We rent walking trainers to rehabilitation clinics. Their patients have lost some or all use of their legs, and therapists want them upright and stepping. We need a powered lower limb exoskeleton for this work. The wearer slides across from a wheelchair, stands up from a chair and walks on level indoor floors in ordinary shoes, balancing on two forearm crutches of 0.6 kg each.

One unit may serve six wearers in a day and a new clinic every few months. It gets knocked, wiped down and refitted by people who are not mechanics. Whatever lies against the back must come off for washing. If the power fails, or someone presses stop, the wearer must not sink to the floor.

The maker is a mid-sized builder of mobility equipment. It has machining, sheet metal, welding, printing, sewing and electronics assembly in house, and regular suppliers of castings, mouldings, composites, forgings, gears and motion parts.

| Item | Target or limit |
|---|---|
| Volume | 70 a year |
| Wearer | up to 100 kg, 1.60 to 1.85 m tall |
| Hip width | 370 to 440 mm |
| Hip to knee, knee to ankle | 385 to 460 mm each |
| Width over the hips, for doorways | 700 mm at most |
| Hip movement | 15° back to 100° forward |
| Knee movement | straight to 105° |
| Walking | 1 km/h in 400 mm steps |
| Supply | 48 V batteries, one hour at a mean 300 W |
| Mass with batteries and crutches | 25.2 kg at most |
| Refit to a new wearer | 10 minutes, one therapist, common hand tools |
| Safety | IEC 60601-1 and IEC 80601-2-78 |
| Cost to build | 30,000 euro; all new tooling 20,000 euro |

**Design reasoning**

Nobody who needs this machine can carry 25 kg of it. The frame therefore has to stand on the floor by itself, with a footplate under each shoe and a leg beside each leg. The wearer's weight goes down through the bones, and the machine supplies the joint torques.

I size the drives from three cases. Standing up puts about 110 kg above the knees, some 200 mm behind them: 110 × 9.81 × 0.2 / 2 = 108 N m a knee. Holding a straight leg level takes 63 N m for the wearer's leg (16 kg at 0.4 m) and 34 N m for the machine's (7 kg at 0.5 m), so 97 N m at the hip. At 1 km/h a 400 mm step lasts 1.4 s. If the leg swings for 1.0 s of that, the knee bends 60° in 0.5 s, which with ramps means about 150°/s.

Hips and knees are driven. A driven ankle would add two more drives of about 2 kg each, so the ankle gets springs.

**Torque without width**

The obvious drive is a motor and strain-wave reducer on the joint's axis. With a motor like mine, about 80 mm long, plus 45 mm of reducer and 30 mm of pad and clearance, each side grows by 155 mm. Over 440 mm hips that makes 750 mm, which is too wide. A flat motor would shorten it, but four such reducers would also eat deeply into the build cost.

So I lay the motor along the leg. It turns a 12 × 2.5 mm ball screw, whose nut moves a carriage on a profile rail. Two steel links join the carriage to a crank of 45 mm radius. The motor's 1.7 N m peak gives 2π × 1.7 / 0.0025 × 0.9 = 3.8 kN. The geometry turns this into:

- Hip: the lever is 36 mm standing and 42 mm at 90°, so 138 and 161 N m. At 15° back only 96 N m is left, but there the leg just starts its swing, and its own weight, about 25 N m, helps it forward.
- Knee: the lever is 31 mm straight, 36 mm at 90° and 30 mm at 105°, so 120, 139 and 116 N m.
- Speed: 3,500 rpm moves the nut 146 mm/s. At the knee's longest lever, 45 mm, that is 185°/s.
- Lasting torque: 0.6 N m at the motor gives about 54 N m at a 40 mm lever. A level leg can be raised, but not held there for long.

The hip's guide block is the tight spot. At 135° the links lean so far that 140 N m puts 140 / 0.049 × 84 / 54 = 4.4 kN across it, against a static rating of 5.9 kN. The controller holds every joint to 140 N m, because here the motor's full peak would use up the rating.

Each joint turns on a hollow pin of hardened 100Cr6 in two needle bearings, one in the housing and one in its side cover. Their static rating is 15 kN each. Half of the links' 5.3 kN and the sideways moment worked out below (90 N m over 38 mm) make about 5 kN on one bearing at worst. The housings are milled from 7075. There are four shapes at 70 a year each, and one die-casting mould could swallow the tooling budget.

Standing on one leg loads the hip sideways. Torso and batteries are 8.6 kg at 283 mm, and the hanging leg with its hip drive is 9.9 kg at 566 mm: 79 N m, for which I allow 90. The slot for the crank's rim weakens the hip housing's nose just there, so the side cover is dowelled on both sides of the slot and bridges it. I estimate 190 MPa in the housing, still to be tested.

**Six wearers a day**

Each hip drive hangs on a 7075 arm that slides in a channel across the pelvis block. The drive twists the arm, so its free span is a solid waist of 24 × 26 mm: 140 N m gives about 45 MPa.

Thigh and shank lengthen by keyed posts with scales and clamps. At full length 70 mm of the thigh post and 74 mm of the shank post stay held, clamps included. Spring pins in rows of holes would set faster, but they rattle and fit only in steps. A therapist turns eight clamp screws with two hex keys.

The shank tube is 25.4 × 2.6 mm in 7075. The knee's 140 N m gives 145 MPa, and its cross pin runs parallel to the knee's axis, so the hole lies where bending stress is least.

For the transfer from a wheelchair, each leg unlatches below the hip and swings out 45°. A spring shoots the latch again as the leg is swung shut.

At the ankle a rocker rides on two die springs of 99 N/mm, 32 mm from the pin. Both preloaded, they give 2 × 99 × 32² N mm/rad, or 3.5 N m a degree. Backing out their screws halves that.

Back plate, shin shells and footplates would be lighter in carbon fibre. Their moulds and layup work against both cost limits, so I cut them from 7075 plate and roll the shells. That decision costs mass. Motor covers and battery cases are printed in PA12, which needs no tools. Flat brackets and links are laser-cut. Pads, wrap and straps are cut and sewn; the back pads come off together from hook tape.

**When the power goes**

Hips and knees each have a spring-applied brake of 2 N m on the motor shaft. Through the screw it holds 2π × 2 / 0.0025 = 5.0 kN. At the knee that is at least 150 N m from straight to 105°, against the 108 N m of a wearer stopped half risen. With free hips, a half-risen wearer without hip muscles would fold forward and fall. The hip's brake holds at least 180 N m from standing to full flexion. Even a level trunk, with the machine's back about 77 kg some 330 mm ahead of the hips, asks only 77 × 9.81 × 0.33 / 2 = 125 N m a hip. The hip brakes add about 0.8 kg for the pair and 26 mm to each motor.

A hand lever at each motor frees that joint while it is held over. One therapist has two hands for four levers, so how a held wearer is lowered into a chair has to be worked out.

The stop button opens a relay loop, so a broken lead stops the machine too. Above 57.7 V, braking energy goes into a resistor. The battery contacts are sunk in sleeves. Rims, guards and covers close the gaps round crank and links.

The electronics case is milled from 6061 and is also the torso's spine. A 7 mm harness runs to each hip drive and a 10 mm one to each knee. Both have slack for hip width; the knee's slides through a guide as the thigh is lengthened, and is clamped at the knee housing. The foot lead runs behind the shank tube, with a spare loop.

Each open housing takes inner link, crank, screw unit and outer link in turn, then its side cover and motor. The drive is tested before it meets the frame. In service the motor can comes off with its stator and frees the bearing housing's screws. Each battery slides off its rail after one thumb screw.

**Against the brief's list**

- Volume: the processes need no moulds, which suits 70 a year. Whether the shop has the machine hours isn't shown and has to be worked out.
- Wearer's weight: to be tested. At a knee bent 105° the sums leave only 116 N m against 108, before friction in rail and links, and the hip housing's stress is an estimate. That friction has to be worked out before release; if it leaves less than 108 N m, the knee needs a longer crank or a stronger motor.
- Fit: met. Hips 360 to 456 mm, thigh 370 to 475, shank 375 to 475, which covers the heights asked for.
- Width: met. The brake levers on the hip motors reach 48 mm out from the motor's axis, which makes 2 × (283 + 48) = 662 mm at the widest setting.
- Movement: met. Hip 20° back to 135° forward, knee 0 to 120°. Past about 115° the thigh cuff presses into the soft belt.
- Walking: the drives have the speed; gait is to be tested.
- Supply: met on paper. Two packs of 48 V and 5 Ah hold 480 Wh, or 1.6 hours at 300 W.
- Mass: missed. 28.5 kg and 1.2 kg of crutches make 29.7 kg, 4.5 kg over. The plate parts are the first place to look, but back plate, shin shells and footplates weigh only about 2 kg together, so most of the saving must come out of housings, electronics case and drives. Will the buyer accept the weight, or pay for a lighter frame?
- Holding without power: met in the sums, with 150 N m against 108 at the knee and 180 against 125 at the hip; to be tested. Lowering the held wearer is missed: one therapist can hold over only two of the four levers.
- Refit time: to be tested.
- Washing: met, the back pads come off. The motor covers have open vents, so they may be wiped but not sprayed.
- Daily use: not shown. The life of screws and rails with six wearers a day, and the hip housing's fatigue strength, have to be calculated; knocks are to be tested.
- Transfer: the legs swing clear, but sliding in past the hip drives is to be tried with wearers.
- Safety standards: to be tested.
- Cost: not costed. Screw drives, plate in place of carbon fibre, and printed covers serve it, but build and tooling must both be priced against their limits before release.

**Four levers, two hands**

Neither a way for one therapist to free all four joints nor any saving of weight is in the model that follows. Both hold up its release to clinics: a wearer held half risen must be got down safely, and unless the buyer accepts the weight, the 4.5 kg above the limit must come off.

design.py (build123d, millimetres) builds the pieces and their assembly, and ends with product, the parts list, where each made piece names the folder of its shop programs. Its other words: bodies: what moves as one, the first standing still; joins: how the copies of a body hold; joints: a tree, each at 0 in the pose drawn; stops: copies that meet at the end of a range; loops: pins that close a linkage; couples: gears, screws, belts and cables; springs: their two ends; cables: drawn only; order: each copy with the way it comes from, and how far; show: about six seconds of the product at work; beside: lies by the product; carries: the load of its use; yearly: how many are made in a year; spec: the ratings, loads, sizes and flows of such a product; drives: what moves each axis; tools: tool points with their payload; balances: it walks, flies, swims or balances; tolerances: datums, sizes and fits that matter, by piece. Part 1 of 5:

FILE: design.py
"""Ekso powered lower limb exoskeleton: a torso, two legs with driven hips and knees and sprung ankles, and two crutches."""

import functools
import math
from collections import defaultdict
from contextlib import contextmanager
from dataclasses import dataclass, replace

from build123d import *


# ---------------------------------------------------------------- sizes
# Skeleton. X is the wearer's left, Y his back. A side is 1 for left and -1 for right.
SIDES = {1: "left", -1: "right"}
HIP_X, HIP_X_RANGE = 236, (235, 283)  # for hips 360 to 456 wide, between the hip pads
THIGH, THIGH_RANGE = 440, (370, 475)
SHANK, SHANK_RANGE = 390, (375, 475)
ANKLE_Z = 98
HIP_RANGE, KNEE_RANGE, SWING_OUT, ANKLE_SWING = (-20, 135), (0, 120), 45, 10
HIP_POSE, KNEE_POSE = {1: 0, -1: 14}, {1: 0, -1: 58}
HIP_TILT, LEG_CANT = 15, 3
SWING_DROP, POST_INSET = 72, 10

# Drives. X runs along the joint's axis, Z along the screw, Y from the joint toward the screw
HALF, ROOM, WALL, TOP_WALL, EDGE_BREAK = 20.5, 17.5, 4, 12, 1
SCREW_Y, SCREW_D, LEAD, JOURNAL_D, TAIL_D = 68, 12, 2.5, 10, 8
CRANK_R, CRANK_HALF, HUB_R, TONGUE, SOCKET_HALF, SECTOR_EDGE, PIN_D, BUSH_D = 45, 11.5, 19, 15, 16, 121, 10, 12
LINK_T, LINK_X, LINK_W, LINK_EYE, LINK_ELBOW = 4.76, 12.3, 11, 19, 40
EAR_R, BOSS_R, BOSS_X, NAVE_D, NAVE_X, LIP_D, THRUST_WASHER = 26, 20, 12.6, 49, 26, 26, (25.2, 38, 1)
PIVOT_D, CUP_D, SEAT_D, SEAT_W, SEAT_X = 25, 32, 31.97, 12, 12.8  # needle bearing HK2512, pressed into light metal
CARRIAGE_HALF, CARRIAGE_SIDE, CARRIAGE_FOOT, CARRIAGE_BACK, TRUNNION_LEAD = 7, 12, 11, 14, 0.5
NUT_D, NUT_LENGTH, NOSE_D, NOSE_LENGTH = 20, 22, 18, 10
GUIDE_HEIGHT, GUIDE_LENGTH, GUIDE_PITCH, RAIL_PITCH, RAIL_HALF = 13, 45.4, 20, 25, 6  # MGN12 rail with M4 from below, long block
RAIL_Y = SCREW_Y + CARRIAGE_BACK + GUIDE_HEIGHT
FACE_Y = RAIL_Y + WALL
NECK_Y = 2 * SCREW_Y - FACE_Y
LEDGE, RAIL_SCREW_Y, ROOM_CORNER = 2, FACE_Y - 2.2, 3.4
TAIL_T, TAIL_POCKET, TAIL_SCREW_Z, TAIL_PEDESTAL, TAIL_HALF, BUFFER = 12.5, 5.8, -4.5, 14.5, 10.5, 4
TAIL_RELIEF = CARRIAGE_FOOT - 2.5  # the heads of the carriage's screws pass the hip's tail block in full flexion
SECTOR_R, GUARD_R, PIN_HALF, LUG_T, LINK_BUSH = 55, 60, 17, 13, 5
BUSH_HOLE, BUSH_BORE, BUSH_LENGTH, HARNESS_HOLE, PHASE_WAY = 10.5, 8, 6, 14, (14, 6.5)  # every way passes its lead's plug
RIM_R, RIM_T, RIM_SLOT, RIM_SPAN, HIP_GUARD_T, HIP_GUARD_X = 54, 4, 7, (-55, 110), 1.52, HALF + 1
HIP_GUARD_SCREWS = [(-4.5, -35.5), (-11, -29)]
CRANK_BORE, DOWEL_PRESS, CROSS_PRESS, PIN_PRESS, ANKLE_PRESS = 24.97, 3.98, 4.98, 9.97, 11.97  # holes of the pressed pins
DOWEL_SLIP, ARM_DOWEL_SLIP, TAIL_SEAT = 4.03, 5.03, 16.01


@dataclass(frozen=True)
class Drive:
    name: str
    top: float  # the motor's seat
    tail: float  # upper face of the tail block's arm
    floor: float  # under the tail bearing
    rail: float
    link: float
    bow: float
    crank: float  # the crank's angle when the wearer stands straight
    stops: tuple  # extension, flexion: the joint's angle, and the crank's flank that lands there (its normal when standing, its distance from the axis)
    cover: float  # height of the motor cover above its seat
    rib: int  # the side of the cover that has the cable rib
    vents: int
    brake: float
    screws: tuple
    dowels: tuple

    def pin(self, angle):
        return polar(CRANK_R, self.crank - angle)

    def wrist(self, angle):
        y, z = self.pin(angle)
        return z + math.sqrt(self.link**2 - (SCREW_Y - y) ** 2)

    @property
    def rail_holes(self):
        return [self.rail % RAIL_PITCH / 2 + z for z in range(0, self.rail, RAIL_PITCH)]

    @property
    def wall_screws(self):
        return [self.tail + TAIL_SCREW_Z] + [self.tail + 1 + z for z in self.rail_holes]

    @property
    def flanks(self):
        return [(normal - angle, offset) for angle, normal, offset in self.stops]


HIP = Drive("Hip", 170, -14, -6.3, 165, 100, 3, 24, ((-23, 90 + HIP_TILT, HUB_R), (137, 180 + HIP_TILT, TONGUE)), 124, -1, 7, 26,
            ((93, 164), (25.5, 67), (8, 39), (87.5, -31)), ((-2, 29), (21.5, 59.5), (94.3, -30.5)))  # the side cover is dowelled on both sides of the rim's slot, and bridges it
KNEE = Drive("Knee", 231, 79, 79 - TAIL_T, 135, 162.5, 8, 36, ((-2, SECTOR_EDGE, HUB_R), (123, 180, SOCKET_HALF)), 118, 1, 7, 26,
             ((93, 225), (30, 225), (-10, 205), (-10, 140), (-10, 75), (-2, 30), (88, 61)), ((7, 50), (39, 225)))
# Behind the thigh the hip housing is cut back, so that it stays a finger's width from swing fork and latch at full extension
HIP_OUTLINE = [(27.5, -8.5, 12), (66, -8.5, 8), (86, -37, 6), (FACE_Y, -37, 6), (FACE_Y, HIP.top), (NECK_Y, HIP.top), (NECK_Y, 95, 30), (8, 48, 30)]
HIP_ROOM = [(-40, -50), (64, -50), (64, HIP.floor), (70, HIP.floor), (81.5, HIP.tail - TAIL_T, ROOM_CORNER)], [(41, HIP.top - TOP_WALL, 7), (41, 88, 12)]
HIP_LUG = [(RAIL_Y, 50), (FACE_Y, 50), (FACE_Y, 68, 8), (149, 88, 8), (133, 148, 8), (FACE_Y, 148, 8), (FACE_Y, 160), (RAIL_Y, 160)]
HIP_DOUBLER, HIP_DOUBLER_T = (59.5, 84, -24, 10, 6), 4  # the inner wall is thicker where the floor ends on it
KNEE_OUTLINE = [(62, 40, 10), (FACE_Y, 56, 8), (FACE_Y, KNEE.top), (-17, KNEE.top), (-17, 58, 10), (-12, 42, 20)]
KNEE_ROOM = [(-40, -40), (67, -40), (67, KNEE.tail - TAIL_T, 1)], [(15, KNEE.top - TOP_WALL, 7)]
STOP_Y = {"Hip": 17, "Knee": 15}  # where the face of the extension stop ends
KNEE_POCKETS = [(83, 133), (147, 172)]
HARNESS_PORT, MOTOR_PLUG, MOTOR_PLUG_AT = {"Hip": (49, 121), "Knee": (24, 122)}, (13.3, 5.2), {"Hip": (41, 128), "Knee": (15, 176)}
SENSOR_PORT, GUARD_SCREW_Y, LEAD_X, LEAD_DROP, PHASE_Y = {"Hip": (47.5, 105), "Knee": (24, 72)}, 82, -12, 18, -22
HARNESS_D, HARNESS_SQUEEZE, LEAD_GUARD_T = {"Hip": 7, "Knee": 10}, 0.8, 1.4
LEAD_GUARD = [(NECK_Y + WALL, 95), (47, 95), (54, 109), (54, HIP.top - TOP_WALL)]
SHROUD_Z, SHROUD_HALF, SHROUD_H, SHROUD_GRIP, SHROUD_SEAT = (62, 150), 16, 17, 18, 5.5
SHROUD_SCREWS = [(y, z) for y in (-10.5, 10.5) for z in (SHROUD_Z[0] + SHROUD_GRIP / 2, SHROUD_Z[1] - 6)]
KNEE_STRIP = (32, 66, 182, 0.5)

# Motors, measured from their seat
CAN_D, BASE_D, PILOT_D, STATOR_D, ROTOR_D, HUB_D, CAN_FOOT, CAN_SCREW_Z = 60, 54, 24, 56, 34, 24, 11, 16
THRUST_D, THRUST_Z, THRUST_W, RETAINER_T, PLATE = 30, 3, 18, 4.76, 3.04
STACK_Z, STACK, HUB_TOP, CAN_TOP, CAP_TOP, KEY_Z, CAP_SCREW_Z = 35, 20, 55, 69, 72, 42, 65
BASE_TOP = THRUST_Z + THRUST_W
CAN_FLOOR = BASE_TOP - 0.7  # a matched pair is up to 0.5 narrow (ISO 492); it still stands proud, so that the retainer clamps it
MOTOR_SCREWS = [(x, y) for x in (-11.5, 11.5) for y in (-18.5, 18.5)]
ENCODER_D, ENCODER_PCD, BOARD_T, BOARD_R, CAP_HEIGHT = 50, 43, 1.6, 3, 8
ENCODER_ANGLES = (40, 140, 270)
BASE_OUTSIDE = [(11.5, -3), (11.99, -2.5), (11.99, 0), (BASE_D / 2, 0), (BASE_D / 2, 5), (CAN_D / 2, 8), (CAN_D / 2, CAN_FOOT), (26.98, CAN_FOOT), (26.98, CAN_FLOOR - 0.5), (26.5, CAN_FLOOR)]
BASE_INSIDE = [(7.5, -3), (7.5, 2), (12.5, 2), (12.5, THRUST_Z), (15, THRUST_Z), (15, CAN_FLOOR - 0.5), (15.5, CAN_FLOOR)]
CAN_OUTSIDE = [(29.5, CAN_FOOT), (CAN_D / 2, CAN_FOOT + 0.5), (CAN_D / 2, CAN_TOP)]
CAN_INSIDE = [(BASE_D / 2, CAN_FOOT), (BASE_D / 2, STACK_Z), (STATOR_D / 2, STACK_Z), (STATOR_D / 2, CAN_TOP - 0.5), (28.5, CAN_TOP)]
END_CAP_OUTSIDE = [(27.5, 61), (27.97, 61.5), (27.97, CAN_TOP), (CAN_D / 2, CAN_TOP), (CAN_D / 2, CAP_TOP - 0.5), (29.5, CAP_TOP)]
END_CAP_INSIDE = [(16, 61), (16, CAP_TOP)]
HUB_OUTSIDE = [(8, BASE_TOP), (8, 26), (14, 32), (14, STACK_Z), (11.98, STACK_Z), (11.98, HUB_TOP - 0.5), (11.5, HUB_TOP)]
HUB_INSIDE = [(JOURNAL_D / 2, BASE_TOP), (JOURNAL_D / 2, HUB_TOP)]
PIVOT_HALF, PIVOT_BORE, PIVOT_COLLAR, COLLAR_X, HOLDER_D, HOLDER_FLOOR = 24.5, 20, 28, 9.5, 21, -18.5
PIVOT_OUTSIDE = [(12, -PIVOT_HALF), (PIVOT_D / 2, 0.5 - PIVOT_HALF), (PIVOT_D / 2, COLLAR_X), (PIVOT_COLLAR / 2, COLLAR_X), (PIVOT_COLLAR / 2, 11.2), (PIVOT_D / 2, 11.2), (PIVOT_D / 2, PIVOT_HALF - 0.5), (12, PIVOT_HALF)]
MAGNET_SEAT, MAGNET_FLOOR, MAGNET_FACE, KEY_W, KEY_TOP = 6.1, -20.5, -23.5, 3, 6.4
PIVOT_INSIDE = [(HOLDER_D / 2, -PIVOT_HALF), (HOLDER_D / 2, HOLDER_FLOOR), (PIVOT_BORE / 2, HOLDER_FLOOR), (PIVOT_BORE / 2, PIVOT_HALF)]
HOLDER_OUTSIDE = [(10, MAGNET_FACE), (10.45, MAGNET_FACE + 0.4), (10.45, HOLDER_FLOOR - 0.2), (10.25, HOLDER_FLOOR)]
HOLDER_INSIDE = [(MAGNET_SEAT / 2, MAGNET_FACE), (MAGNET_SEAT / 2, MAGNET_FLOOR), (0, MAGNET_FLOOR), (0, HOLDER_FLOOR)]
COVER_R, COVER_WALL, COVER_SKIRT, RIB_OUT, VENT_PITCH, VENT_W, COVER_SCREW = 34, 1.8, 46, 39, 9, 3, (12, -6)
VENT_Z, SIDE_VENT_Z, TOP_VENT_Z = 32, -14, 95
BRAKE_R, RELEASE_Z, RELEASE_T, RELEASE_BORE, RELEASE_W, RELEASE_REACH, RELEASE_TURN = 28, 12.5, 3, 48, 8, 48, 20

# Swing-out hinge and length slides
FORK_HALF, FORK_IN, FORK_TOP, FORK_BOTTOM, FORK_SOCKET, SWING_PIN = 24, 40, 31, -52, 24, 45
STOP_WALL, TOE_REACH = 16.5, 22.1
LATCH_Z, LATCH_TRAVEL, LATCH_BAR, LATCH_T, TRACK_HALF, LATCH_PLAY = -44, 29.5, (52, 68), 5.45, 21, 0.15
STEM_HALF, STEM_T, THUMB_T, SPRING_ROOM, LATCH_LUG, SHOULDER_LENGTH = 7, 12, 16, (10, 9), (9.4, 10, 8.6), 4
LATCH_SPRING_D, LATCH_WIRE, LATCH_FITTED, LATCH_FREE, LATCH_COILS = 8, 0.8, 48, 58, 16  # 7 N shut, 28 N open
GROOVE_LIP, GROOVE_W, GROOVE_DEPTH = 3.2, 2.5, 2
THIGH_POST_D, THIGH_POST, SHANK_POST_D, SHANK_POST, POST_PLAY = 22, 204, 20, 250, 0.06
KEYWAY_W, KEYWAY_DEPTH, CROSS_PIN = 4.1, 1.8, 12
THIGH_KEY_Z, THIGH_BORE, THIGH_CLAMP_T = KNEE.top - 14, 163, 14
THIGH_CLAMP_SCREWS = [(-10, 22), (10, 22)]
TUBE_D, TUBE_TOP, TUBE_BOTTOM, TUBE_PIN_Z, SOCKET_Z = 25.4, -26, -258, -48, -64
TUBE_CLIPS, LEAD_R, LEAD_ANGLE = (-78, -160, -232), 21, 45  # the foot lead runs behind the tube, on its inner side
TUBE_WALL, TUBE_SEAT, SHIN_BORE, SLIT = 2.6, 25.5, 25.45, 1.6
COLLAR_HALF, COLLAR_SCREWS, SHANK_KEY_Z, CLAMP_Y, CLAMP_HALF = 17, (-9, 9), -267, 22.5, 10
BRACKET_T, BRACKET_SCREWS = 6.35, [(y, z) for y in (-11, 11) for z in (-26, -45)]
HIP_PAD, HIP_PAD_T, SIDE_PAD, SIDE_PAD_T = ((84, 96), 40), 10, (-30, 30, -82, -12, 12), 10
CUFF_Z, CUFF_CORNER, CUFF_SCREWS = -118, 8, [(y, z) for y in (-15, 15) for z in (-18, 18)]
SHIN_Z, SHIN_X, SHIN_FRONT, SHIN_SCREWS, SHIN_ARM_T, SHIN_ROUND, CALF_STRAP_Z = -135, -84, -60, (-7, 7), 22, 2, (-36, 36)
SHIN_ARM = [(8, 0), (8, -73, 62), (-100, -73, 5), (-100, SHIN_FRONT), (-7, SHIN_FRONT, 48), (-7, 0)]

# Ankle and foot
ANKLE_PIN_D, ANKLE_BUSH_D, ANKLE_HALF, ROCKER_HALF, ROCKER_SOCKET, ROCKER_TOP, DECK_Z = 12, 14, 15, 10, 24, 58, -16
ROCKER_ARM_TOP, ROCKER_TOE, ANKLE_BUFFER, ADJUSTER_Z, SPRING_SCREW = 13, (48, 57), (20, 10, 2), 16, 40
# Die springs to ISO 10243, heavy load, 99 N/mm. They last at 20% of their length; they are pressed 15% at the stop, and 18% with the adjuster right in.
SPRING_Y, SPRING_HOLE, SPRING_ROD, SPRING_FITTED, SPRING_FREE, SPRING_SEAT = 32, 25, 12.5, 70, 76, -82
SPRING_SWAY, SPRING_GUIDE = (25.4, 30), 8
TREAD_T, MIDSOLE_T, SOLE_T, FOOT_X = 3, 4, 6.35, -78
SOLE_Z = TREAD_T + MIDSOLE_T + SOLE_T - ANKLE_Z
SOLE = [(-46, 85, 44), (-50, -40, 200), (-60, -140, 150), (-48, -215, 46), (48, -215, 46), (60, -140, 100), (54, -82, 12), (98, -57, 10), (98, 57, 10), (52, 58, 10), (36, 85, 24)]
ANKLE_SCREWS = [(x, y) for x in (-9.5, 9.5) for y in (-47, 47)]
BINDING_Y, HEEL_Y, BINDING_PLATE_T, TOE_MAT_T, HEEL_MAT_T = -45, 50, 2.66, 6, 5  # the shoe stands on the mats, clear of plate and screws
BINDING_SCREWS = [(x, y) for x in (-20, 0, 20) for y in (-12, 12)]
HEEL_SCREWS = [(-22, -8), (22, -8)]
TOE_DIMPLES = [(x, y) for x in (-24, 0, 24) for y in (-108, -132, -156, -180)]
TOE_SLOTS, TOE_SLOT_W = [(36, -184, -114), (12, -204, -172)], 12  # to save weight under the mat
SENSOR_D, SENSOR_YS, SOLE_PORT_Y = 30, (-150, 58), 0
ANKLE_BASE, ANKLE_POCKET = 53, (-14.5, 14.5, -81, -20, 5)
ANKLE_LID_SCREWS, FOOT_BOARD, FOOT_BOARD_HOLES, FOOT_BOARD_Z = [(-48, -62), (48, -62)], (52, 22), [(-22, 0), (22, 0)], -54
HEEL_T, HEEL_TAB, HEEL_TAB_W, HEEL_TAB_R, HEEL_TAB_AT, HEEL_TAB_ANGLE, HEEL_BEND, HEEL_LEAN = 1.52, 38, 24, 8, 33, 27, 6.5, 6

# Torso, measured from the middle of the hip axis
BACK_Y, ARM_Z, ARM_T, ARM_H, ARM_LENGTH = 140, 80, 24, 50, 212
PELVIS_HALF, PELVIS_T, PELVIS_H = 125, 30, 68
ARM_BOLTS, ARM_DOWELS, ARM_CLAMPS = [(y, z) for y in (-6, 6) for z in (-9.5, 9.5)], (-20, 20), (153, 199)
ARM_WAIST, ARM_WAIST_H = (22, 133), 26
ARM_POCKETS = [(145, 208, 15), (163, 189, 4)]  # from, to and floor, to save weight inside the pelvis block
PELVIS_SCREWS = [(x, ARM_Z - 29.5) for x in (-70, 0, 70)]
PELVIS_BOLTS, PELVIS_BOLT_Z = [(side * x, BACK_Y + PELVIS_T / 2) for side in SIDES for x in (11, 33, 55)], ARM_Z + ARM_H / 2 + 3.6
CASE_HALF, CASE_BOTTOM, CASE_TOP, CASE_BACK, CASE_WALL, CASE_FOOT = 80, ARM_Z + PELVIS_H / 2, 535, 182, 4, 12
CASE_SCREWS = [(side * x, z) for side in SIDES for x, z in ((70, 120), (75, 250), (73, 310), (73, 420), (73, 527))]
YOKE_TOP, YOKE_X, YOKE_Z, WING_X, EYELET_HOLE, EYELET_FLANGE, BELT_SLOT, BELT_BAR = 580, 72, 562, 158, 6.4, 3, (84, 94), 106
PLATE_WINDOWS, LINER = [(217, (92, 164)), (365, (92, 104)), (476, (92, 92))], (-53, 53, 128, 529, 6)
SINK_Z, SINK_SIZE, SINK_WINDOW, SINK_T, FINS, FIN_PITCH, FIN_T, FIN_H, PAD_T = 211, (156, 178), (138, 154), 3.5, 14, 9, 2.4, 10, 2
SINK_SCREWS = [(x, z) for x in (-58, -22, 22, 58) for z in (-83, 83)]
STUD_H, THERMAL_PAD, THERMAL_PADS = 4.5, (14, 24), [(-11.5, -16), (11.5, -16)]  # only the transistors lie on pads; all pins stand in air
FLOOR_POCKET = (94, 76)  # to save weight under the power board
RESISTOR_AT, RESISTOR_HOLES = (20, 308), [(19.85, 10.7), (-19.85, -10.7)]
SERVO_BOARD, SERVO_HOLES = (64, 72), [(x, y) for x in (-28, 28) for y in (-32, 32)]
SERVO_X, SERVO_Z = 34, {"Hip": -38, "Knee": 38}
POWER_BOARD, POWER_HOLES, POWER_Z = (116, 80), [(x, y) for x in (-53, 53) for y in (-35, 35)], 364
MAIN_BOARD, MAIN_HOLES, MAIN_Z, BOSS_H = (84, 64), [(x, y) for x in (-38, 38) for y in (-28, 28)], 462, 5
HOOD = [(-60, 530, 8), (-60, 450, 80), (-50, 395, 18), (50, 395, 18), (60, 450, 80), (60, 530, 8)]
CASE_CAP, CASE_CAP_H, CASE_LABEL = (-48, 48, BACK_Y + 1, CASE_BACK, 8), 6, (-4, 38, 150, 174, 3)
HOOD_DEPTH, HOOD_SCREWS, HOOD_PORT_Z = 25, [(-42, 516), (42, 516), (-49, 448), (49, 448)], 418
HOOD_PANEL, HOOD_RISE, HOOD_FLAP = [(-32, 403, 10), (32, 403, 10), (35, 522, 8), (-35, 522, 8)], 2, (-52, -39, 458, 486, 2)
CORD_CLAMP = (70, 478)
HANDLE_POSTS, HANDLE_GAP, HANDLE_T, HANDLE_ROUND = [(x, z) for x in (-71, 71) for z in (324, 512)], 50, 14, 5
HANDLE_SEAT = HANDLE_T - 6
HANDLE_FLUTES = [((73.5, 342), (73.5, 398)), ((74.5, 412), (83, 476)), ((8, 514), (14, 514)), ((37, 514), (54, 514)), ((8, 328), (54, 322))]
HANDLE_OUTSIDE = [(0, 318, 300), (86, 306, 20), (84, 400, 300), (96, 480, 120), (86, 526, 18)]
HANDLE_INSIDE = [(0, 340, 200), (62, 332, 14), (62, 400, 300), (73, 478, 60), (66, 502, 12)]
CRADLE_SCREWS, CRADLE_Z, CONTROLLER_AT, CONTROLLER_TILT = (-25, 25), 514, (-8, 282, 533), 40
BATTERY_X, BATTERY_Y, BATTERY_W, BATTERY_D, BATTERY_H, BATTERY_WALL, BATTERY_LID = 81, 173, 93, 56, 298, 2, 4
BATTERY_RAIL_Y, BATTERY_RAIL, BATTERY_RAIL_SCREWS, SOCKET_H, THUMB_X = 162, (270, 470), (296, 434), 24, 64
CONTACTS, CONTACT_D, SLEEVE_D, SLEEVE_LENGTH, CONTACT_SINK = [(4.8, -2.9), (4.8, 2.9)], 3, 4.8, 10, 3
OUTLET_Y, OUTLET_Z, SWITCH_AT = 158, {"Hip": 142, "Knee": 166}, (-20, 160)
CONTROLLER = [(-100, -30, 26), (0, -24, 500), (100, -31, 28), (100, 31, 28), (0, 24, 500), (-100, 30, 26)]
CONTROLLER_FACE, CONTROLLER_BACK, SHELL, DISPLAY, DISPLAY_X = 12, 12, 2, (90, 30), -20
KEY_BOARD, KEY_BOARD_HOLES = (178, 40), [(x, y) for x in (-76, 75) for y in (-15, 15)]
KEYS, KEY_TURNS, STOP_AT, STOP_D = [(52, 0), (52, 13), (52, -13), (39, -13), (39, 0), (65, 0)], (0, 0, 180, 0, 180, 0), (83, 0), 11
KEY_NAMES = ["Enter key", *["Arrow key"] * 2, "Menu key", *["Step key"] * 2, "Stop button"]
KEY_CAPS = {"Enter key": [(0, -5.8, 1), (5, -2.9, 1), (5, 2.9, 1), (0, 5.8, 1), (-5, 2.9, 1), (-5, -2.9, 1)], "Arrow key": [(-5, -4.5, 1), (5, -4.5, 1), (5, 1.5, 1), (0, 5.8, 1), (-5, 1.5, 1)],
            "Step key": [(-4.5, -5.7, 1), (4.5, -5.7, 5.5), (4.5, 5.7, 5.5), (-4.5, 5.7, 1)]}
ROUND_CAPS = {"Menu key": 9.5, "Stop button": STOP_D}
STOP_BODY, STOP_BODY_H, STOP_PLUNGER, STOP_H, STOP_TRAVEL = (9.8, 9.2), 7.5, (3.8, 3.3), 13, 2.5  # C&K PVA2 OA H5, pressed from above

# Sockets on the boards, and clips of the leg harness
SERVO_PLUGS = {"supply": (-15, 31), "bus": (16, 31), "motor": (0, -16), "encoders": (-27, 18), "brake": (-18, -31.5)}
POWER_PLUGS = {"left": (44, 22), "right": (-44, 22), "computer": (0, 34), "switch": (-24, 34), "resistor": (-51, -22)}
POWER_OUTLETS = {(side, name): (side * x, -33) for side in SIDES for name, x in (("Hip", 38), ("Knee", 16))}
MAIN_PLUGS = {"power": (0, -26), "left": (-16, -26), "right": (16, -26), "controller": (-35, 16), "thermostat": (27, -26)}
FOOT_PLUGS, KEY_PLUG, ENCODER_PLUG = {"lead": (0, 5), "sensors": (0, -5)}, (-64, 0), (0, 5)
HIP_CLIP, KNEE_CLIP, CLIP_FOOT, GUIDE_D = (34.5, 84), (38, 186), 2.4, 12

# Webbing, how far its tail lies out from it, the bars of its buckles, and edgings
WEB_T, LAP, BAR_D, EDGING_T, SEAM_W = 2, 2.2, 5, 1, 3
ROVE_RUN = math.sqrt((BAR_D + WEB_T) ** 2 - LAP**2)  # from the bar to where the tail lies down

# Crutches: where tip and grip stand
CRUTCH_LENGTH, CRUTCH_BEND, CRUTCH_ARM = 1060, 14, 230
CRUTCH_TIPS, CRUTCH_GRIPS = {1: (865, -160), -1: (-560, -240)}, {1: (460, -50), -1: (-325, -240)}

X, Y, Z = Vector(1, 0, 0), Vector(0, 1, 0), Vector(0, 0, 1)
CUT, KEEP = Mode.SUBTRACT, Mode.INTERSECT
PITCH = {3: 0.5, 4: 0.7, 5: 0.8, 6: 1, 8: 1.25, 16: 1.5, 18: 1}
CLEAR = {3: 3.4, 4: 4.5, 5: 5.5, 6: 6.6, 8: 9}


# ---------------------------------------------------------------- features
def polar(radius, angle):
    return radius * math.cos(math.radians(angle)), radius * math.sin(math.radians(angle))


def tangent(point, radius, side):
    """Where a line from the point touches the circle round the origin."""
    return polar(radius, math.degrees(math.atan2(point[1], point[0]) + side * math.acos(radius / math.hypot(*point[:2]))))


def on_flank(flank, y):
    """The point at y on a line that is given by its normal's angle and its distance from the origin."""
    across, up = polar(1, flank[0])
    return y, (flank[1] - y * across) / up


def both_sides(half):
    return [*half, *[(-p[0], *p[1:]) for p in reversed(half) if p[0]]]


def along(at, way):
    """The place at a point whose Z points the given way."""
    return Plane(origin=at, z_dir=way).location


def outline(corners, discs=(), holes=()):
    """A sketch through corners (x, y) or (x, y, radius), with discs (x, y, diameter) added and holes taken out."""
    area = sum(a[0] * b[1] - a[1] * b[0] for a, b in zip(corners, corners[1:] + corners[:1]))
    with BuildSketch() as sketch:
        if corners:
            Polygon(*[c[:2] for c in (corners if area > 0 else corners[::-1])], align=None)
        for corner in corners:
            if len(corner) > 2:
                fillet(sketch.vertices().sort_by_distance((*corner[:2], 0))[0], corner[2])
        for circles, mode in ((discs, Mode.ADD), (holes, CUT)):
            for x, y, d in circles:
                with Locations((x, y)):
                    Circle(d / 2, mode=mode)
    return sketch.sketch


def blended(sketch, radius):
    """The sketch with a cutter's radius in the inside corners of its outline."""
    face = sketch.face()
    edges, turn = face.outer_wire().order_edges(), face.normal_at().Z
    inside = [b @ 0 for a, b in zip(edges, [*edges[1:], edges[0]]) if (a % 1).cross(b % 0).Z * turn < -0.05]
    return Sketch([face.fillet_2d(radius, [face.vertices().sort_by_distance(p)[0] for p in inside])])


def oblong(u0, u1, v0, v1, radius):
    with BuildSketch() as sketch, Locations(((u0 + u1) / 2, (v0 + v1) / 2)):
        width, height = abs(u1 - u0), abs(v1 - v0)
        if 2 * radius < min(width, height) - 0.001:
            RectangleRounded(width, height, radius)
        else:
            SlotOverall(max(width, height), min(width, height), rotation=90 * (height > width))
    return sketch.sketch


def centred(size, radius):
    return oblong(-size[0] / 2, size[0] / 2, -size[1] / 2, size[1] / 2, radius)


def arc_slot(radius, start, end, width):
    with BuildSketch() as sketch:
        SlotArc(Edge.make_three_point_arc(*[polar(radius, angle) for angle in (start, (start + end) / 2, end)]), width)
    return sketch.sketch


def inset(sketch, by):
    return Sketch([Face(sketch.faces()[0].outer_wire().offset_2d(-by))])


def level(axis, at):
    """The sketch plane square to an axis: (y, z) on X, (x, z) on Y, (x, y) on Z."""
    return Plane.YZ.offset(at) if axis is X else Plane.XZ.offset(-at) if axis is Y else Plane.XY.offset(at)


def pad(sketch, axis, start, end, mode=Mode.ADD):
    extrude(level(axis, min(start, end)) * sketch, abs(end - start), dir=axis, mode=mode)


def block(x0, x1, y0, y1, z0, z1, mode=Mode.ADD):
    with Locations(((x0 + x1) / 2, (y0 + y1) / 2, (z0 + z1) / 2)):
        Box(abs(x1 - x0), abs(y1 - y0), abs(z1 - z0), mode=mode)


def boss(points, way, d, length, mode=Mode.ADD):
    with Locations(*[along(p, way) for p in points]):
        Cylinder(d / 2, length, align=(Align.CENTER, Align.CENTER, Align.MIN), mode=mode)


def cone(points, way, d0, d1, length, mode=Mode.ADD):
    with Locations(*[along(p, way) for p in points]):
        Cone(d0 / 2, d1 / 2, length, align=(Align.CENTER, Align.CENTER, Align.MIN), mode=mode)


def drill(points, way, d, depth, lead=0.0):
    """Holes, with a lead-in or countersink of 45 degrees."""
    boss(points, way, d, depth, CUT)
    if lead:
        cone(points, way, d + 2 * lead, d, lead, CUT)


def countersink(points, way, d, depth):
    """Holes for ISO 10642 screws."""
    drill(points, way, CLEAR[d], depth, (2.24 * d - CLEAR[d]) / 2)


def tap(points, way, d, depth, blind=True):
    boss(points, way, d, depth, CUT)
    if blind:
        boss(points, way, round(d - PITCH[d] + 0.01, 1), depth + 2 * PITCH[d], CUT)


def spin(corners, mode=Mode.ADD):
    """Revolves corners (radius, z) about Z."""
    revolve(Plane.XZ * outline(corners), Axis.Z, mode=mode)


def ring(bore, outside, length):
    with BuildPart() as part:
        spin([(bore / 2, 0), (outside / 2, 0), (outside / 2, length), (bore / 2, length)])
    return part.part


def flat(sketch, thickness, holes=(), d=0.0):
    with BuildPart() as part:
        pad(sketch, Z, 0, thickness)
        if holes:
            drill([(x, y, 0) for x, y in holes], Z, d, thickness)
    return part.part


def other_hand(piece, plane=Plane.YZ):
    with BuildPart() as part:
        add(piece)
        mirror(about=plane, mode=Mode.REPLACE)
    return part.part


@dataclass(frozen=True)
class Band:
    """Sheet or cloth, cut flat and bent. It sets out along X, its thickness lies to the left and its width along Z.
    path: straight lengths and bends (inner radius, degrees to the left). edges: rows (step of the path, lower z, upper z).
    holes: (distance, z, diameter). A twin runs the same way to both sides of its origin.
    With a rim, only a border of that width stays, and bars along the seams: (distances of those across, z of those along)."""

    thick: float
    path: tuple
    edges: tuple
    holes: tuple = ()
    twin: bool = False
    rim: float = 0
    seams: tuple = ((), ())

    def lengths(self):
        return [math.radians(abs(s[1])) * (s[0] + self.thick / 2) if isinstance(s, tuple) else s for s in self.path]

    def reach(self, step):
        """The distance along the flat to a step of the path, which may be a fraction."""
        return sum(length * min(max(step - k, 0), 1) for k, length in enumerate(self.lengths()))

    def ends(self):
        return -sum(self.lengths()) * self.twin, sum(self.lengths())

    def stations(self, start, end):
        """A run of distances for each step of the path."""
        joints = sorted(way * self.reach(k) for way in SIDES for k in range(1, len(self.path)))
        marks = [start, *[s for s in joints if start + 2 < s < end - 2], end]
        counts = [max(12, math.ceil((v - u) / 2)) for u, v in zip(marks, marks[1:])]
        return [[u + (v - u) * k / count for k in range(count + 1)] for u, v, count in zip(marks, marks[1:], counts)]

    def blank(self):
        """Runs of rows (distance, lower z, upper z)."""
        return [[(s, *self.width(s)) for s in run] for run in self.stations(*self.ends())]

    def windows(self):
        """The same for each window between rim and seams."""
        def row(s, low, high):
            (a, b), (a0, b0), (a1, b1) = [self.width(s + k * self.rim) for k in (0, -1, 1)]
            return s, max(low + SEAM_W / 2, a + math.hypot(self.rim, (a1 - a0) / 2)), min(high - SEAM_W / 2, b - math.hypot(self.rim, (b1 - b0) / 2))

        border, found = self.rim - SEAM_W / 2, []
        across = (self.ends()[0] + border, *self.seams[0], self.ends()[1] - border) if self.rim else ()
        for u, v in zip(across, across[1:]):
            levels = (-math.inf, *[z for z in self.seams[1] if z < min(self.width(u)[1], self.width(v)[1])], math.inf)
            found += [[[row(s, *pane) for s in run] for run in self.stations(u + SEAM_W / 2, v - SEAM_W / 2)] for pane in zip(levels, levels[1:])]
        return found

    def at(self, step):
        return self.place(self.reach(step))

    def on(self, step, face):
        """The place on the left (1) or right (-1) face at a step, with Z pointing away from it."""
        return self.at(step) * Pos(0, self.thick * (face > 0)) * Rot(-90 * face, 0, 0)

    def place(self, distance):
        """The place on the band's right face at a distance along the flat."""
        here, left, way = Location(), abs(distance), math.copysign(1, distance)
        for step, length in zip(self.path, self.lengths()):
            run = min(left, length)
            if isinstance(step, tuple):
                centre = step[0] + self.thick if step[1] > 0 else -step[0]
                here = here * Pos(0, centre) * Rot(0, 0, way * step[1] * run / length) * Pos(0, -centre)
            else:
                here = here * Pos(way * run, 0)
            left -= run
        return here

    def width(self, distance):
        """The lower and the upper edge, on smooth curves through the rows."""
        if len(self.edges) == 1:
            return self.edges[0][1:]
        at = [self.reach(row[0]) for row in self.edges]
        k = max(i for i in range(len(at) - 1) if at[i] <= abs(distance))
        span = at[k + 1] - at[k]
        t, found = (abs(distance) - at[k]) / span, []
        for z in list(zip(*self.edges))[1:]:
            rates = [(b - a) / (v - u) for a, b, u, v in zip(z, z[1:], at, at[1:])]
            slopes = [0, *[2 * p * q / (p + q) if p * q > 0 else 0 for p, q in zip(rates, rates[1:])], rates[-1]]
            found.append((1 - t) ** 2 * ((1 + 2 * t) * z[k] + t * span * slopes[k]) + t * t * ((3 - 2 * t) * z[k + 1] + (t - 1) * span * slopes[k + 1]))
        return found

    def flipped(self):
        return replace(self, edges=tuple((k, -b, -a) for k, a, b in self.edges), holes=tuple((s, -z, d) for s, z, d in self.holes))

    def edging(self, face, rim, across=(), levels=()):
        """The facing round the edge and over the seams of the left (1) or right (-1) face."""
        path = tuple((s[0] + (self.thick if s[1] * face < 0 else -EDGING_T), s[1]) if isinstance(s, tuple) else s for s in self.path)
        return Band(EDGING_T, path, self.edges, (), self.twin, rim, (across, levels))

    def hems(self, face, width):
        """The tapes along the lower and the upper edge."""
        lower, upper = zip(*[((k, a, a + width), (k, b - width, b)) for k, a, b in self.edges])
        return [replace(self.edging(face, 0), edges=edges) for edges in (lower, upper)]


def bent(band):
    def spot(distance, depth, z=0):
        return (band.place(distance) * Pos(0, depth, z)).position

    def through(runs, near, far):
        def section(s, low, high):
            place = band.place(s)
            return [(place * Pos(0, depth, z)).position for depth, z in ((near, low), (far, low), (far, high), (near, high))]

        faces = [Face(Wire.make_polygon(section(*runs[k][k]))) for k in (0, -1)]
        for rows in runs:
            rails = [Edge.make_spline(list(points), parameters=[row[0] for row in rows]) for points in zip(*[section(*row) for row in rows])]
            faces += [Face.make_surface_from_curves(a, b) for a, b in zip(rails, rails[1:] + rails[:1])]
        return Solid(Shell(faces)).fix()

    with BuildPart() as part:
        if len(band.edges) == 1:
            ways, end = (1, -1) if band.twin else (1,), sum(band.lengths())
            with BuildSketch(Plane.XY.offset(band.edges[0][1])):
                with BuildLine():
                    for way, depth, (k, step) in [(w, d, s) for w in ways for d in (0, band.thick) for s in enumerate(band.path)]:
                        a, b, c = [spot(way * band.reach(k + share), depth) for share in (0, 0.5, 1)]
                        ThreePointArc(a, b, c) if isinstance(step, tuple) else Line(a, c)
                    for distance in (-end * band.twin, end):
                        Line(spot(distance, 0), spot(distance, band.thick))
                make_face()
            extrude(amount=band.edges[0][2] - band.edges[0][1], dir=Z)
        else:
            add(through(band.blank(), 0, band.thick))
        for window in band.windows():
            add(through(window, -1, band.thick + 1), mode=CUT)
        for distance, z, d in band.holes:
            drill([spot(distance, -1, z)], spot(distance, 1) - spot(distance, 0), d, band.thick + 2)
    return part.part


def even(width):
    return ((0, -width / 2, width / 2),)


def strip(rows):
    """Edges from rows (step, middle, width)."""
    return tuple((step, middle - width / 2, middle + width / 2) for step, middle, width in rows)


def rove(face):
    """The steps of a webbing round a buckle's bar, which lies on its left (1) or right (-1) face, and back over itself: a hitch that holds under load and slips when the tab is lifted."""
    dip = math.degrees(math.acos(LAP / (BAR_D + WEB_T)))
    return (BAR_D / 2, face * (180 + dip)), (BAR_D / 2, -face * dip)


def backward(*steps):
    return tuple((s[0], -s[1]) if isinstance(s, tuple) else s for s in reversed(steps))


def hook_tape(strap, lap):
    """The hook tape that is sewn to one end of a loop-faced strap and laid on the other at the limb's girth, and its place."""
    radius, sewn = strap.path[-1][0] + strap.thick, 25
    centre = (strap.place(sum(strap.lengths())) * Pos(0, radius)).position
    return Band(2, ((radius, sewn), 2 * centre.X, (radius, lap)), even(min(50, 2 * strap.edges[0][2] - 7))), Pos(centre) * Rot(0, 0, 180 - sewn) * Pos(0, -radius - 2)


# Pads, straps and bent sheet
PAD_Y, WRAP_Y, BELT_Z, BELT_W, BUCKLE_X, BUCKLE_GAP = BACK_Y - PLATE - 19, -128, (131, 250), 50, -32, 40
PAD_TAPE, PAD_TAPES = (25, 50, 3), [(side * 64, z) for side in SIDES for z in (80, 190, 365, 475)]
BACK_PAD = Band(16, (85, (160, -20)), ((0, 44, 552), (0.85, 44, 552), (1.2, 46, 490), (1.7, 54, 420), (2, 70, 340)), twin=True)
LUMBAR_PAD = Band(20, (66, (60, -30)), ((0, 155, 224), (1.6, 155, 224), (2, 163, 216)), twin=True)
SACRAL_PAD = Band(20, (60, (80, -25)), ((0, -20, 78), (1.6, -20, 78), (2, -10, 68)), twin=True)
SEAT_FLAP = Band(5, (60, (130, -52)), ((0, -38, 44), (1, -38, 44), (1.85, -15, 44), (2, 0, 36)), twin=True)
WRAP = Band(5, (62, (101, 90), 28), ((0, 46, 312), (1, 54, 313), (1.55, 80, 322), (2, 86, 322), (3, 86, 296)), twin=True)
BELT_JOGGLE = math.degrees(math.acos(1 - (PLATE + 2) / 7))  # from behind the back plate's bar through the slot to its front
BELT_EASE, BELT_RUN, BELT_DIVE = 1, 108 - 85.5 - polar(7, BELT_JOGGLE)[1], ((2.5, -BELT_JOGGLE), (2.5, BELT_JOGGLE))
BELT_FRONT, TAB_FRONT = [WRAP.path[0] - side * BUCKLE_X - BUCKLE_GAP / 2 for side in SIDES]
# The wrap hangs by two tabs on the belts' right ends and swings open like a door. The belts' left ends lie loose on it, and their tails let out 150.
BELT = Band(WEB_T, ((108, -30), BACK_Y - WRAP_Y - 166, (60, -90), BELT_RUN + WEB_T, *BELT_DIVE, 2 * 85.5, *BELT_DIVE[::-1], BELT_RUN + BELT_EASE, (60, -90), BACK_Y - WRAP_Y - 166, (106, -90),
                    BELT_FRONT + BELT_EASE, *rove(1), BELT_FRONT + BELT_EASE - ROVE_RUN, (106 + LAP, 60)), even(BELT_W))
WRAP_TAB = Band(WEB_T, (18, (106, 90), TAB_FRONT, *rove(-1), TAB_FRONT - ROVE_RUN, (106 + LAP, -38)), even(BELT_W))
WRAP_RINGS = [(-1, BELT_Z[0]), (-1, BELT_Z[1]), (1, BELT_Z[0])]
WEBBING_X, WEBBING_W, RING_X, RING_Z = 188, 25, 42, 128
# Each shoulder strap hangs between two ladder locks. Together they take in 160, for a wearer of 1.55 m, and let out 280.
YOKE_LAP, YOKE_RUN, LOCK_AT, LOCK_RISE, SLING_X = 38, 29, (13, 22), 1, 101
YOKE_WEBBING = Band(WEB_T, (YOKE_LAP + 7, (12, -58), YOKE_RUN, *rove(1), 20, 70, (20, 58), 104), strip(((0, YOKE_X, WEBBING_W), (5.4, YOKE_X, WEBBING_W), (8, 108, WEBBING_W), (9, 108, WEBBING_W))),
                    tuple((s, YOKE_X, EYELET_HOLE) for s in (12, 28)))
YOKE_SCREWS = [(side * x, YOKE_TOP - YOKE_LAP + s) for side in SIDES for s, x, _ in YOKE_WEBBING.holes]
YOKE_AT = Plane((0, BACK_Y, YOKE_TOP - YOKE_LAP), x_dir=Z, z_dir=-X).location
SHOULDER = Band(5, (64, (105, -62), (150, -56), 12, (200, -43), 40), strip(((0, YOKE_X, 48), (1, 90, 54), (2, 122, 56), (3, 146, 52), (5, WEBBING_X, 44), (6, WEBBING_X, 44))))
SHOULDER_AT = YOKE_AT * YOKE_WEBBING.at(3) * Pos(-LOCK_AT[0], -SHOULDER.thick - LOCK_RISE)
SLEEVE = Band(3, (26, (110, -31)), strip(((0, 82, 39), (1, 90, 41), (2, 106, 42))))
PIPING = Band(4, ((110, -31), (155, -56), 12, (205, -43)), strip(((0, 107, 12), (1, 122, 12), (2, 146, 12), (4, WEBBING_X, 12))))
WEBBING_AT = SHOULDER_AT * SHOULDER.at(5) * Pos(LOCK_AT[1], SHOULDER.thick + LOCK_RISE)
WEBBING_LOOP = Band(1.5, (0.5, (3.5, 110), 6.75, (6.5, -20), 45), even(WEBBING_W), twin=True)  # round the wing's bar; the webbing is sewn between its tails
WEBBING_TAIL, WEBBING_TURN = backward(*rove(-1), 14, (20, 39), 120), Band(WEB_T, (22, (40, -43)), ())
WEBBING_RUN = Plane(WEBBING_AT * WEBBING_TURN.place(sum(WEBBING_TURN.lengths())))
WEBBING_REACH = (BACK_Y - PLATE / 2 - WEBBING_RUN.from_local_coords((0, 1)).Y) / WEBBING_RUN.x_dir.Y
WEBBING = Band(WEB_T, (*WEBBING_TAIL, *WEBBING_TURN.path, WEBBING_REACH - 58, 47), strip(((0, WEBBING_X, WEBBING_W), (7.1, WEBBING_X, WEBBING_W), (8, WING_X, WEBBING_W), (9, WING_X, WEBBING_W))))
WING_BAR = WEBBING_RUN.location * Pos(WEBBING_REACH, 1)
WING_Z, WING_HALF = round(WING_BAR.position.Z, 1), WEBBING_W / 2 + 8
BACK_PLATE = [(82, 44, 6), (82, 76, 8), (BELT_BAR, 90, 8), (BELT_BAR, 276, 1), (WING_X + WING_HALF, 276, 5), (WING_X + WING_HALF, WING_Z + 3, 5), (WING_X - WING_HALF, WING_Z + 3, 8), (82, 335, 12),
              (82, 538, 8), (94, 548, 8), (94, YOKE_TOP, 10), (32, YOKE_TOP, 8), (22, 570, 8)]
CHEST_HALF, CHEST_BUCKLE_X, CHEST_GAP, CHEST_W = 146, 62, 28, 20
CHEST_STRAPS = {side: Band(WEB_T, (CHEST_HALF - side * CHEST_BUCKLE_X - CHEST_GAP / 2, *rove(1), tail), even(CHEST_W)) for side, tail in ((1, 32), (-1, 90))}
THIGH_STRAP = Band(5, (24, (58, 60), (84, 119)), even(62), tuple((s, z, 10.4) for s, z in CUFF_SCREWS), True)
THIGH_CUFF = Band(4.76, (48, (53.24, 60), (79.24, 36)), even(62), tuple((24 + s, z, CLEAR[5]) for s, z in CUFF_SCREWS))
THIGH_PAD = Band(5, (54, (48.24, 60), (74.24, 40)), even(70))
SHIN_SHELL = Band(PLATE, (13, (46, 80)), ((0, -60, 60), (1.75, -60, 60), (2, -50, 50)), tuple((s, 0, CLEAR[5]) for s in SHIN_SCREWS), True)  # 120 MPa at the knee's peak torque
SHIN_PAD = Band(8, (13, (38, 88)), even(128), tuple((s, 0, 11) for s in SHIN_SCREWS), True)
CALF_STRAP = Band(3, (13, (46 + SHIN_SHELL.thick, 90), 18, (59, 89)), even(45), twin=True)
# Shut as drawn the binding is 104 wide, 102 high and 370 round; its strap sets it from 300 to 440.
BINDING = Band(3, (42, (10, 90), 47, (52, 56)), ((0, -28, 28), (2, -28, 28), (3, -46, 46), (3.7, -42, 42), (4, -26, 26)), tuple((x, y, EYELET_HOLE) for x, y in BINDING_SCREWS), True)
INSTEP_WAY, INSTEP_GAP = (38, (55, 56), (12, 34), 10), 28
INSTEP_TAB, INSTEP_STRAP = [Band(WEB_T, (*INSTEP_WAY, *rove(-1), INSTEP_WAY[-1] - ROVE_RUN, (12 + LAP, -34), *tail), even(WEBBING_W)) for tail in ([(55 + LAP, -26)], [(55 + LAP, -56), 30])]
THIGH_TAB, THIGH_TAB_AT = hook_tape(THIGH_STRAP, 118)  # for thighs up to 620 round
CALF_TAB, CALF_TAB_AT = hook_tape(CALF_STRAP, 89)

# Bound edges and seams
BACK_EDGING, LUMBAR_EDGING = BACK_PAD.edging(-1, 8, (-70, 70), (518,)), LUMBAR_PAD.edging(-1, 4, (-24, 24))
SACRAL_EDGING, SEAT_HEM = SACRAL_PAD.edging(-1, 5, (-54, 54)), SEAT_FLAP.hems(-1, 7)[0]
WRAP_HEMS, WRAP_QUILTING = WRAP.hems(-1, 8), WRAP.edging(1, 8, (-150, 0, 150), (190,))
SHOULDER_HEMS, BINDING_EDGING = SHOULDER.hems(1, 5), replace(BINDING, path=BINDING.path[2:], edges=tuple((k - 2, *z) for k, *z in BINDING.edges[1:]), twin=False).edging(-1, 5)
HEM_W, CALF_HEM_W = 5, 3
THIGH_HEM = replace(THIGH_STRAP, path=THIGH_STRAP.path[1:], edges=even(HEM_W), twin=False).edging(-1, 0)
CALF_HEM = replace(CALF_STRAP, edges=even(CALF_HEM_W)).edging(-1, 0)


# ---------------------------------------------------------------- drives
def drive_outline(drive):
    corners = HIP_OUTLINE if drive is HIP else KNEE_OUTLINE
    return outline([tangent(corners[0], EAR_R, -1), *corners, tangent(corners[-1], EAR_R, 1)], [(0, 0, 2 * EAR_R)])


def drive_room(drive, wall):
    """The room ends in a nose, on whose flanks the crank lands 2 to 3 degrees past each end of the joint's range."""
    (z0, z1), (w0, w1) = [[on_flank(flank, y)[1] for y in (0, 1)] for flank in drive.flanks]
    extension, flexion = drive.flanks
    tip = on_flank(extension, (w0 - z0) / (z1 - z0 - w1 + w0))
    below, above = HIP_ROOM if drive is HIP else KNEE_ROOM
    return outline([*below, (wall, below[-1][1], ROOM_CORNER), (wall, above[0][1], ROOM_CORNER), *above, on_flank(extension, STOP_Y[drive.name]), (*tip, 3), on_flank(flexion, -40)])


def bearing_boss(drive):
    """The boss, run into both flanks of the nose with the cutter's radius."""
    corners, reach = [], BOSS_R + ROOM_CORNER
    for side, (normal, offset) in zip((-1, 1), drive.flanks):
        centre = Vector(polar(reach, normal + side * math.degrees(math.acos((offset - ROOM_CORNER) / reach))))
        corners += [tuple(p)[:2] for p in (centre, centre + polar(ROOM_CORNER, normal))][::-side]
    return outline([(0, 0), *corners], [(0, 0, 2 * BOSS_R)], [(*corners[k], 2 * ROOM_CORNER) for k in (0, -1)])


def on_hip(y, z):
    """A point of the torso's side view, in the leaning hip drive."""
    return tuple((Rot(HIP_TILT, 0, 0) * Pos(0, y, z)).position)[1:]


ENCODER_HOLES = [polar(ENCODER_PCD / 2, angle) for angle in ENCODER_ANGLES]

PIVOT_HOLES = [(-y, z) for y, z in ENCODER_HOLES]
GUARD_SLOPE = math.degrees(math.atan2(KNEE_OUTLINE[1][1] - KNEE_OUTLINE[0][1], FACE_Y - KNEE_OUTLINE[0][0]))
GUARD_WAY = Vector(0, *polar(1, GUARD_SLOPE + 90))
GUARD_SCREWS = [Vector(x, GUARD_SCREW_Y, KNEE_OUTLINE[0][1] + (GUARD_SCREW_Y - KNEE_OUTLINE[0][0]) * math.tan(math.radians(GUARD_SLOPE))) for x in (-8, 8)]


@functools.cache
def drive_housing(drive):
    """Open toward +X. It carries the rail, the motor and one bearing of the joint."""
    with BuildPart() as part:
        pad(drive_outline(drive), X, -HALF, ROOM)
        if drive is HIP:
            pad(outline(HIP_LUG), X, -HALF, LUG_T - HALF)
            pad(drive_outline(HIP) & oblong(*HIP_DOUBLER), X, -HALF - HIP_DOUBLER_T, -HALF)
            pad(arc_slot(RIM_R, 45, 100, RIM_SLOT), X, -BOSS_X, ROOM, CUT)  # for the crank's rim
        else:
            chamfer(part.faces().sort_by(Axis.X)[0].edges(), EDGE_BREAK)
            for low, high in KNEE_POCKETS:
                pad(oblong(-13, 30, low, high, 7), X, -ROOM, ROOM, CUT)
        pad(drive_room(drive, RAIL_Y - LEDGE), X, -ROOM, ROOM, CUT)
        pad(drive_room(drive, RAIL_Y), X, -RAIL_HALF, ROOM, CUT)  # rail and tail block lie against the ledge that stays
        pad(bearing_boss(drive), X, -ROOM, -BOSS_X)
        boss([(-HALF, 0, 0)], -X, NAVE_D, NAVE_X - HALF)
        drill([(-BOSS_X, 0, 0)], -X, SEAT_D, SEAT_X + SEAT_W - BOSS_X, 0.5)
        drill([(0, 0, 0)], -X, LIP_D, NAVE_X)
        tap([(-NAVE_X, y, z) for y, z in PIVOT_HOLES], X, 3, 5.5)
        for x, way in ((-HALF, X), (ROOM, -X)):
            tap([(x, SCREW_Y + cover_screws(drive)[0][0], drive.top + COVER_SCREW[1])], way, 3, 8)
        tap([(ROOM, y, z) for y, z in drive.screws], -X, 3, 6.5)
        drill([(ROOM, y, z) for y, z in drive.dowels], -X, DOWEL_PRESS, 7, 0.3)
        # The motor's seat, with a slot through which the screw is laid in
        drill([(0, SCREW_Y, drive.top)], -Z, PILOT_D, 3.5, 0.5)
        pad(oblong(-7.5, 40, SCREW_Y - 7.5, SCREW_Y + 7.5, 7.5), Z, drive.top - TOP_WALL, drive.top, CUT)
        tap([(x, SCREW_Y + y, drive.top) for x, y in MOTOR_SCREWS], -Z, 4, TOP_WALL + 2, False)
        drill([(0, FACE_Y, z) for z in drive.wall_screws], -Y, CLEAR[4], WALL)
        drill([(0, FACE_Y, z) for z in drive.wall_screws], -Y, 8.5, FACE_Y - RAIL_SCREW_Y)
        # Cable ways
        pad(Pos(0, SCREW_Y + PHASE_Y) * centred(PHASE_WAY, 3.25), Z, drive.top - TOP_WALL - 4, drive.top, CUT)
        drill([(LEAD_X, SCREW_Y + drive.rib * (FACE_Y - SCREW_Y), drive.top - LEAD_DROP)], -drive.rib * Y, BUSH_HOLE, 10)
        drill([(-HALF, *SENSOR_PORT[drive.name])], X, BUSH_HOLE, 3)
        if drive is HIP:
            drill([(-HALF, *HARNESS_PORT["Hip"])], X, HARNESS_HOLE, 3)
            tap([(-HALF, *HIP_CLIP)], X, 3, 8)
            drill([(-HALF, *on_hip(BACK_Y + ARM_T / 2 + y, ARM_Z + z)) for y, z in ARM_BOLTS], X, CLEAR[6], HALF)
            drill([(-HALF, *on_hip(BACK_Y + ARM_T / 2, ARM_Z + z)) for z in ARM_DOWELS], X, ARM_DOWEL_SLIP, HALF, 0.3)
        else:
            drill([(0, 0, drive.top)], -Z, THIGH_POST_D, THIGH_BORE, 0.5)
            tap([(x, y, drive.top) for x, y in THIGH_CLAMP_SCREWS], -Z, 4, TOP_WALL + 3, False)
            tap([(0, -17, THIGH_KEY_Z)], Y, 6, 8, False)
            tap(GUARD_SCREWS, GUARD_WAY, 3, 7)
    return part.part


@functools.cache
def side_cover(drive):
    with BuildPart() as part:
        pad(drive_outline(drive), X, ROOM, HALF)
        chamfer(part.faces().sort_by(Axis.X)[-1].edges(), EDGE_BREAK)
        boss([(ROOM, 0, 0)], -X, 2 * BOSS_R, ROOM - BOSS_X)
        boss([(HALF, 0, 0)], X, NAVE_D, NAVE_X - HALF)
        drill([(BOSS_X, 0, 0)], X, SEAT_D, SEAT_X + SEAT_W - BOSS_X, 0.5)
        drill([(0, 0, 0)], X, PIVOT_BORE, NAVE_X)
        countersink([(HALF, y, z) for y, z in drive.screws], -X, 3, 3)
        drill([(ROOM, y, z) for y, z in drive.dowels], X, DOWEL_SLIP, 3, 0.3)
        drill([(ROOM, SCREW_Y + cover_screws(drive)[0][0], drive.top + COVER_SCREW[1])], X, CLEAR[3], 3)
        if drive is KNEE:
            drill([(ROOM, *HARNESS_PORT["Knee"])], X, HARNESS_HOLE, 3)
            tap([(HALF, *KNEE_CLIP), *[(HALF, HARNESS_PORT["Knee"][0] + y, z) for y, z in SHROUD_SCREWS]], -X, 3, 3, False)
    return part.part


def make_hip_housing_left():
    return drive_housing(HIP)


def make_hip_housing_right():
    return other_hand(drive_housing(HIP))


def make_knee_housing_left():
    return other_hand(drive_housing(KNEE))


def make_knee_housing_right():
    return drive_housing(KNEE)


def make_hip_side_cover_left():
    return side_cover(HIP)


def make_hip_side_cover_right():
    return other_hand(side_cover(HIP))


def make_knee_side_cover_left():
    return other_hand(side_cover(KNEE))


def make_knee_side_cover_right():
    return side_cover(KNEE)


def crank_bores(pin):
    drill([(CRANK_HALF, 0, 0)], -X, CRANK_BORE, 2 * CRANK_HALF)
    for side in SIDES:  # the pivot pin's collar stops on the side away from the wearer
        drill([(side * CRANK_HALF, 0, 0)], -side * X, PIVOT_COLLAR + 0.5, CRANK_HALF - COLLAR_X)
    drill([(CRANK_HALF, *pin)], -X, PIN_PRESS, 2 * CRANK_HALF, 0.4)


def make_hip_crank():
    """The thigh's root: crank, hub, a rim that keeps the housing's mouth shut at every angle, and the tongue of the swing-out hinge, whose toe stops the swing."""
    toe = STOP_WALL / math.cos(math.radians(SWING_OUT))
    sector = outline([(-TONGUE, 0), (-TONGUE, -38), (TONGUE, -38), (TONGUE, -21, 5), polar(80, RIM_SPAN[0]), (80, HUB_R), (0, HUB_R)], [(0, 0, 2 * HUB_R)]) & Circle(RIM_R + RIM_T / 2)
    with BuildPart() as part:
        pad(outline(both_sides([(0, -SWING_DROP - toe, 3), (CRANK_HALF, CRANK_HALF * math.tan(math.radians(SWING_OUT)) - SWING_DROP - toe), (CRANK_HALF, -38)])), Y, -TONGUE, TONGUE)
        pad(oblong(-TONGUE, TONGUE, -SWING_DROP - TOE_REACH, 0, 6), X, -CRANK_HALF, CRANK_HALF, KEEP)
        pad(blended(sector + arc_slot(RIM_R, 0, RIM_SPAN[1], RIM_T), 5), X, -CRANK_HALF, CRANK_HALF)
        pad(outline([(21, -4, 5), (53, -5, 5), (48, -24, 30), (33, -41, 5), (19, -20, 5)]), X, -CRANK_HALF, CRANK_HALF, CUT)
        crank_bores(HIP.pin(HIP_TILT))
        for side in SIDES:
            tap([(side * CRANK_HALF, y, z) for y, z in HIP_GUARD_SCREWS], -side * X, 3, 6)
        drill([(0, TONGUE, -SWING_DROP)], -Y, BUSH_D, 2 * TONGUE, 0.4)
    return part.part


def make_hip_guard():
    """It turns with the crank, one on each side of the housing. It covers crank pin and links where they come out, and the gap between housing and swing fork."""
    radius, back = SWING_DROP - FORK_TOP - 1, FORK_HALF + 0.5
    sector = outline([(0, 0), (0, -radius), (back, -radius), (back, -80), (80, -80), (80, 80), polar(80, RIM_SPAN[1] + 3)]) & Circle(RIM_R + RIM_T)
    with BuildSketch() as sketch:
        add(sector)
        Circle(radius)
        fillet([corner for corner in sketch.vertices() if abs(corner.X) > 10 and abs(corner.Y) > 20], 3)
        Circle(NAVE_D / 2 + 0.5, mode=CUT)
    return flat(sketch.sketch, HIP_GUARD_T, HIP_GUARD_SCREWS, CLEAR[3])


def make_knee_crank():
    """The half disc ahead of the knee, with the crank pin and the socket of the shank tube."""
    disc = outline([polar(HUB_R, SECTOR_EDGE), (0, 0), (0, -70), (70, -70), on_flank((SECTOR_EDGE, HUB_R), 70)]) & Circle(SECTOR_R)
    with BuildPart() as part:
        pad(blended(disc + outline(both_sides([(SOCKET_HALF, SOCKET_Z), (SOCKET_HALF, 0)]), [(0, 0, 2 * HUB_R)]), 6), X, -CRANK_HALF, CRANK_HALF)
        block(-SOCKET_HALF, SOCKET_HALF, -SOCKET_HALF, SOCKET_HALF, SOCKET_Z, -EAR_R - 1.5)
        for side in SIDES:
            pad(outline([(22, 13, 5), (47, 17, 5), (51, -16, 30), (22, -47, 5)]), X, side * 1.5, side * HALF, CUT)
        crank_bores(KNEE.pin(0))
        drill([(0, 0, SOCKET_Z)], Z, TUBE_SEAT, TUBE_TOP - SOCKET_Z, 0.5)
        drill([(16, 0, TUBE_PIN_Z)], -X, CROSS_PRESS, 32, 0.3)
    return part.part
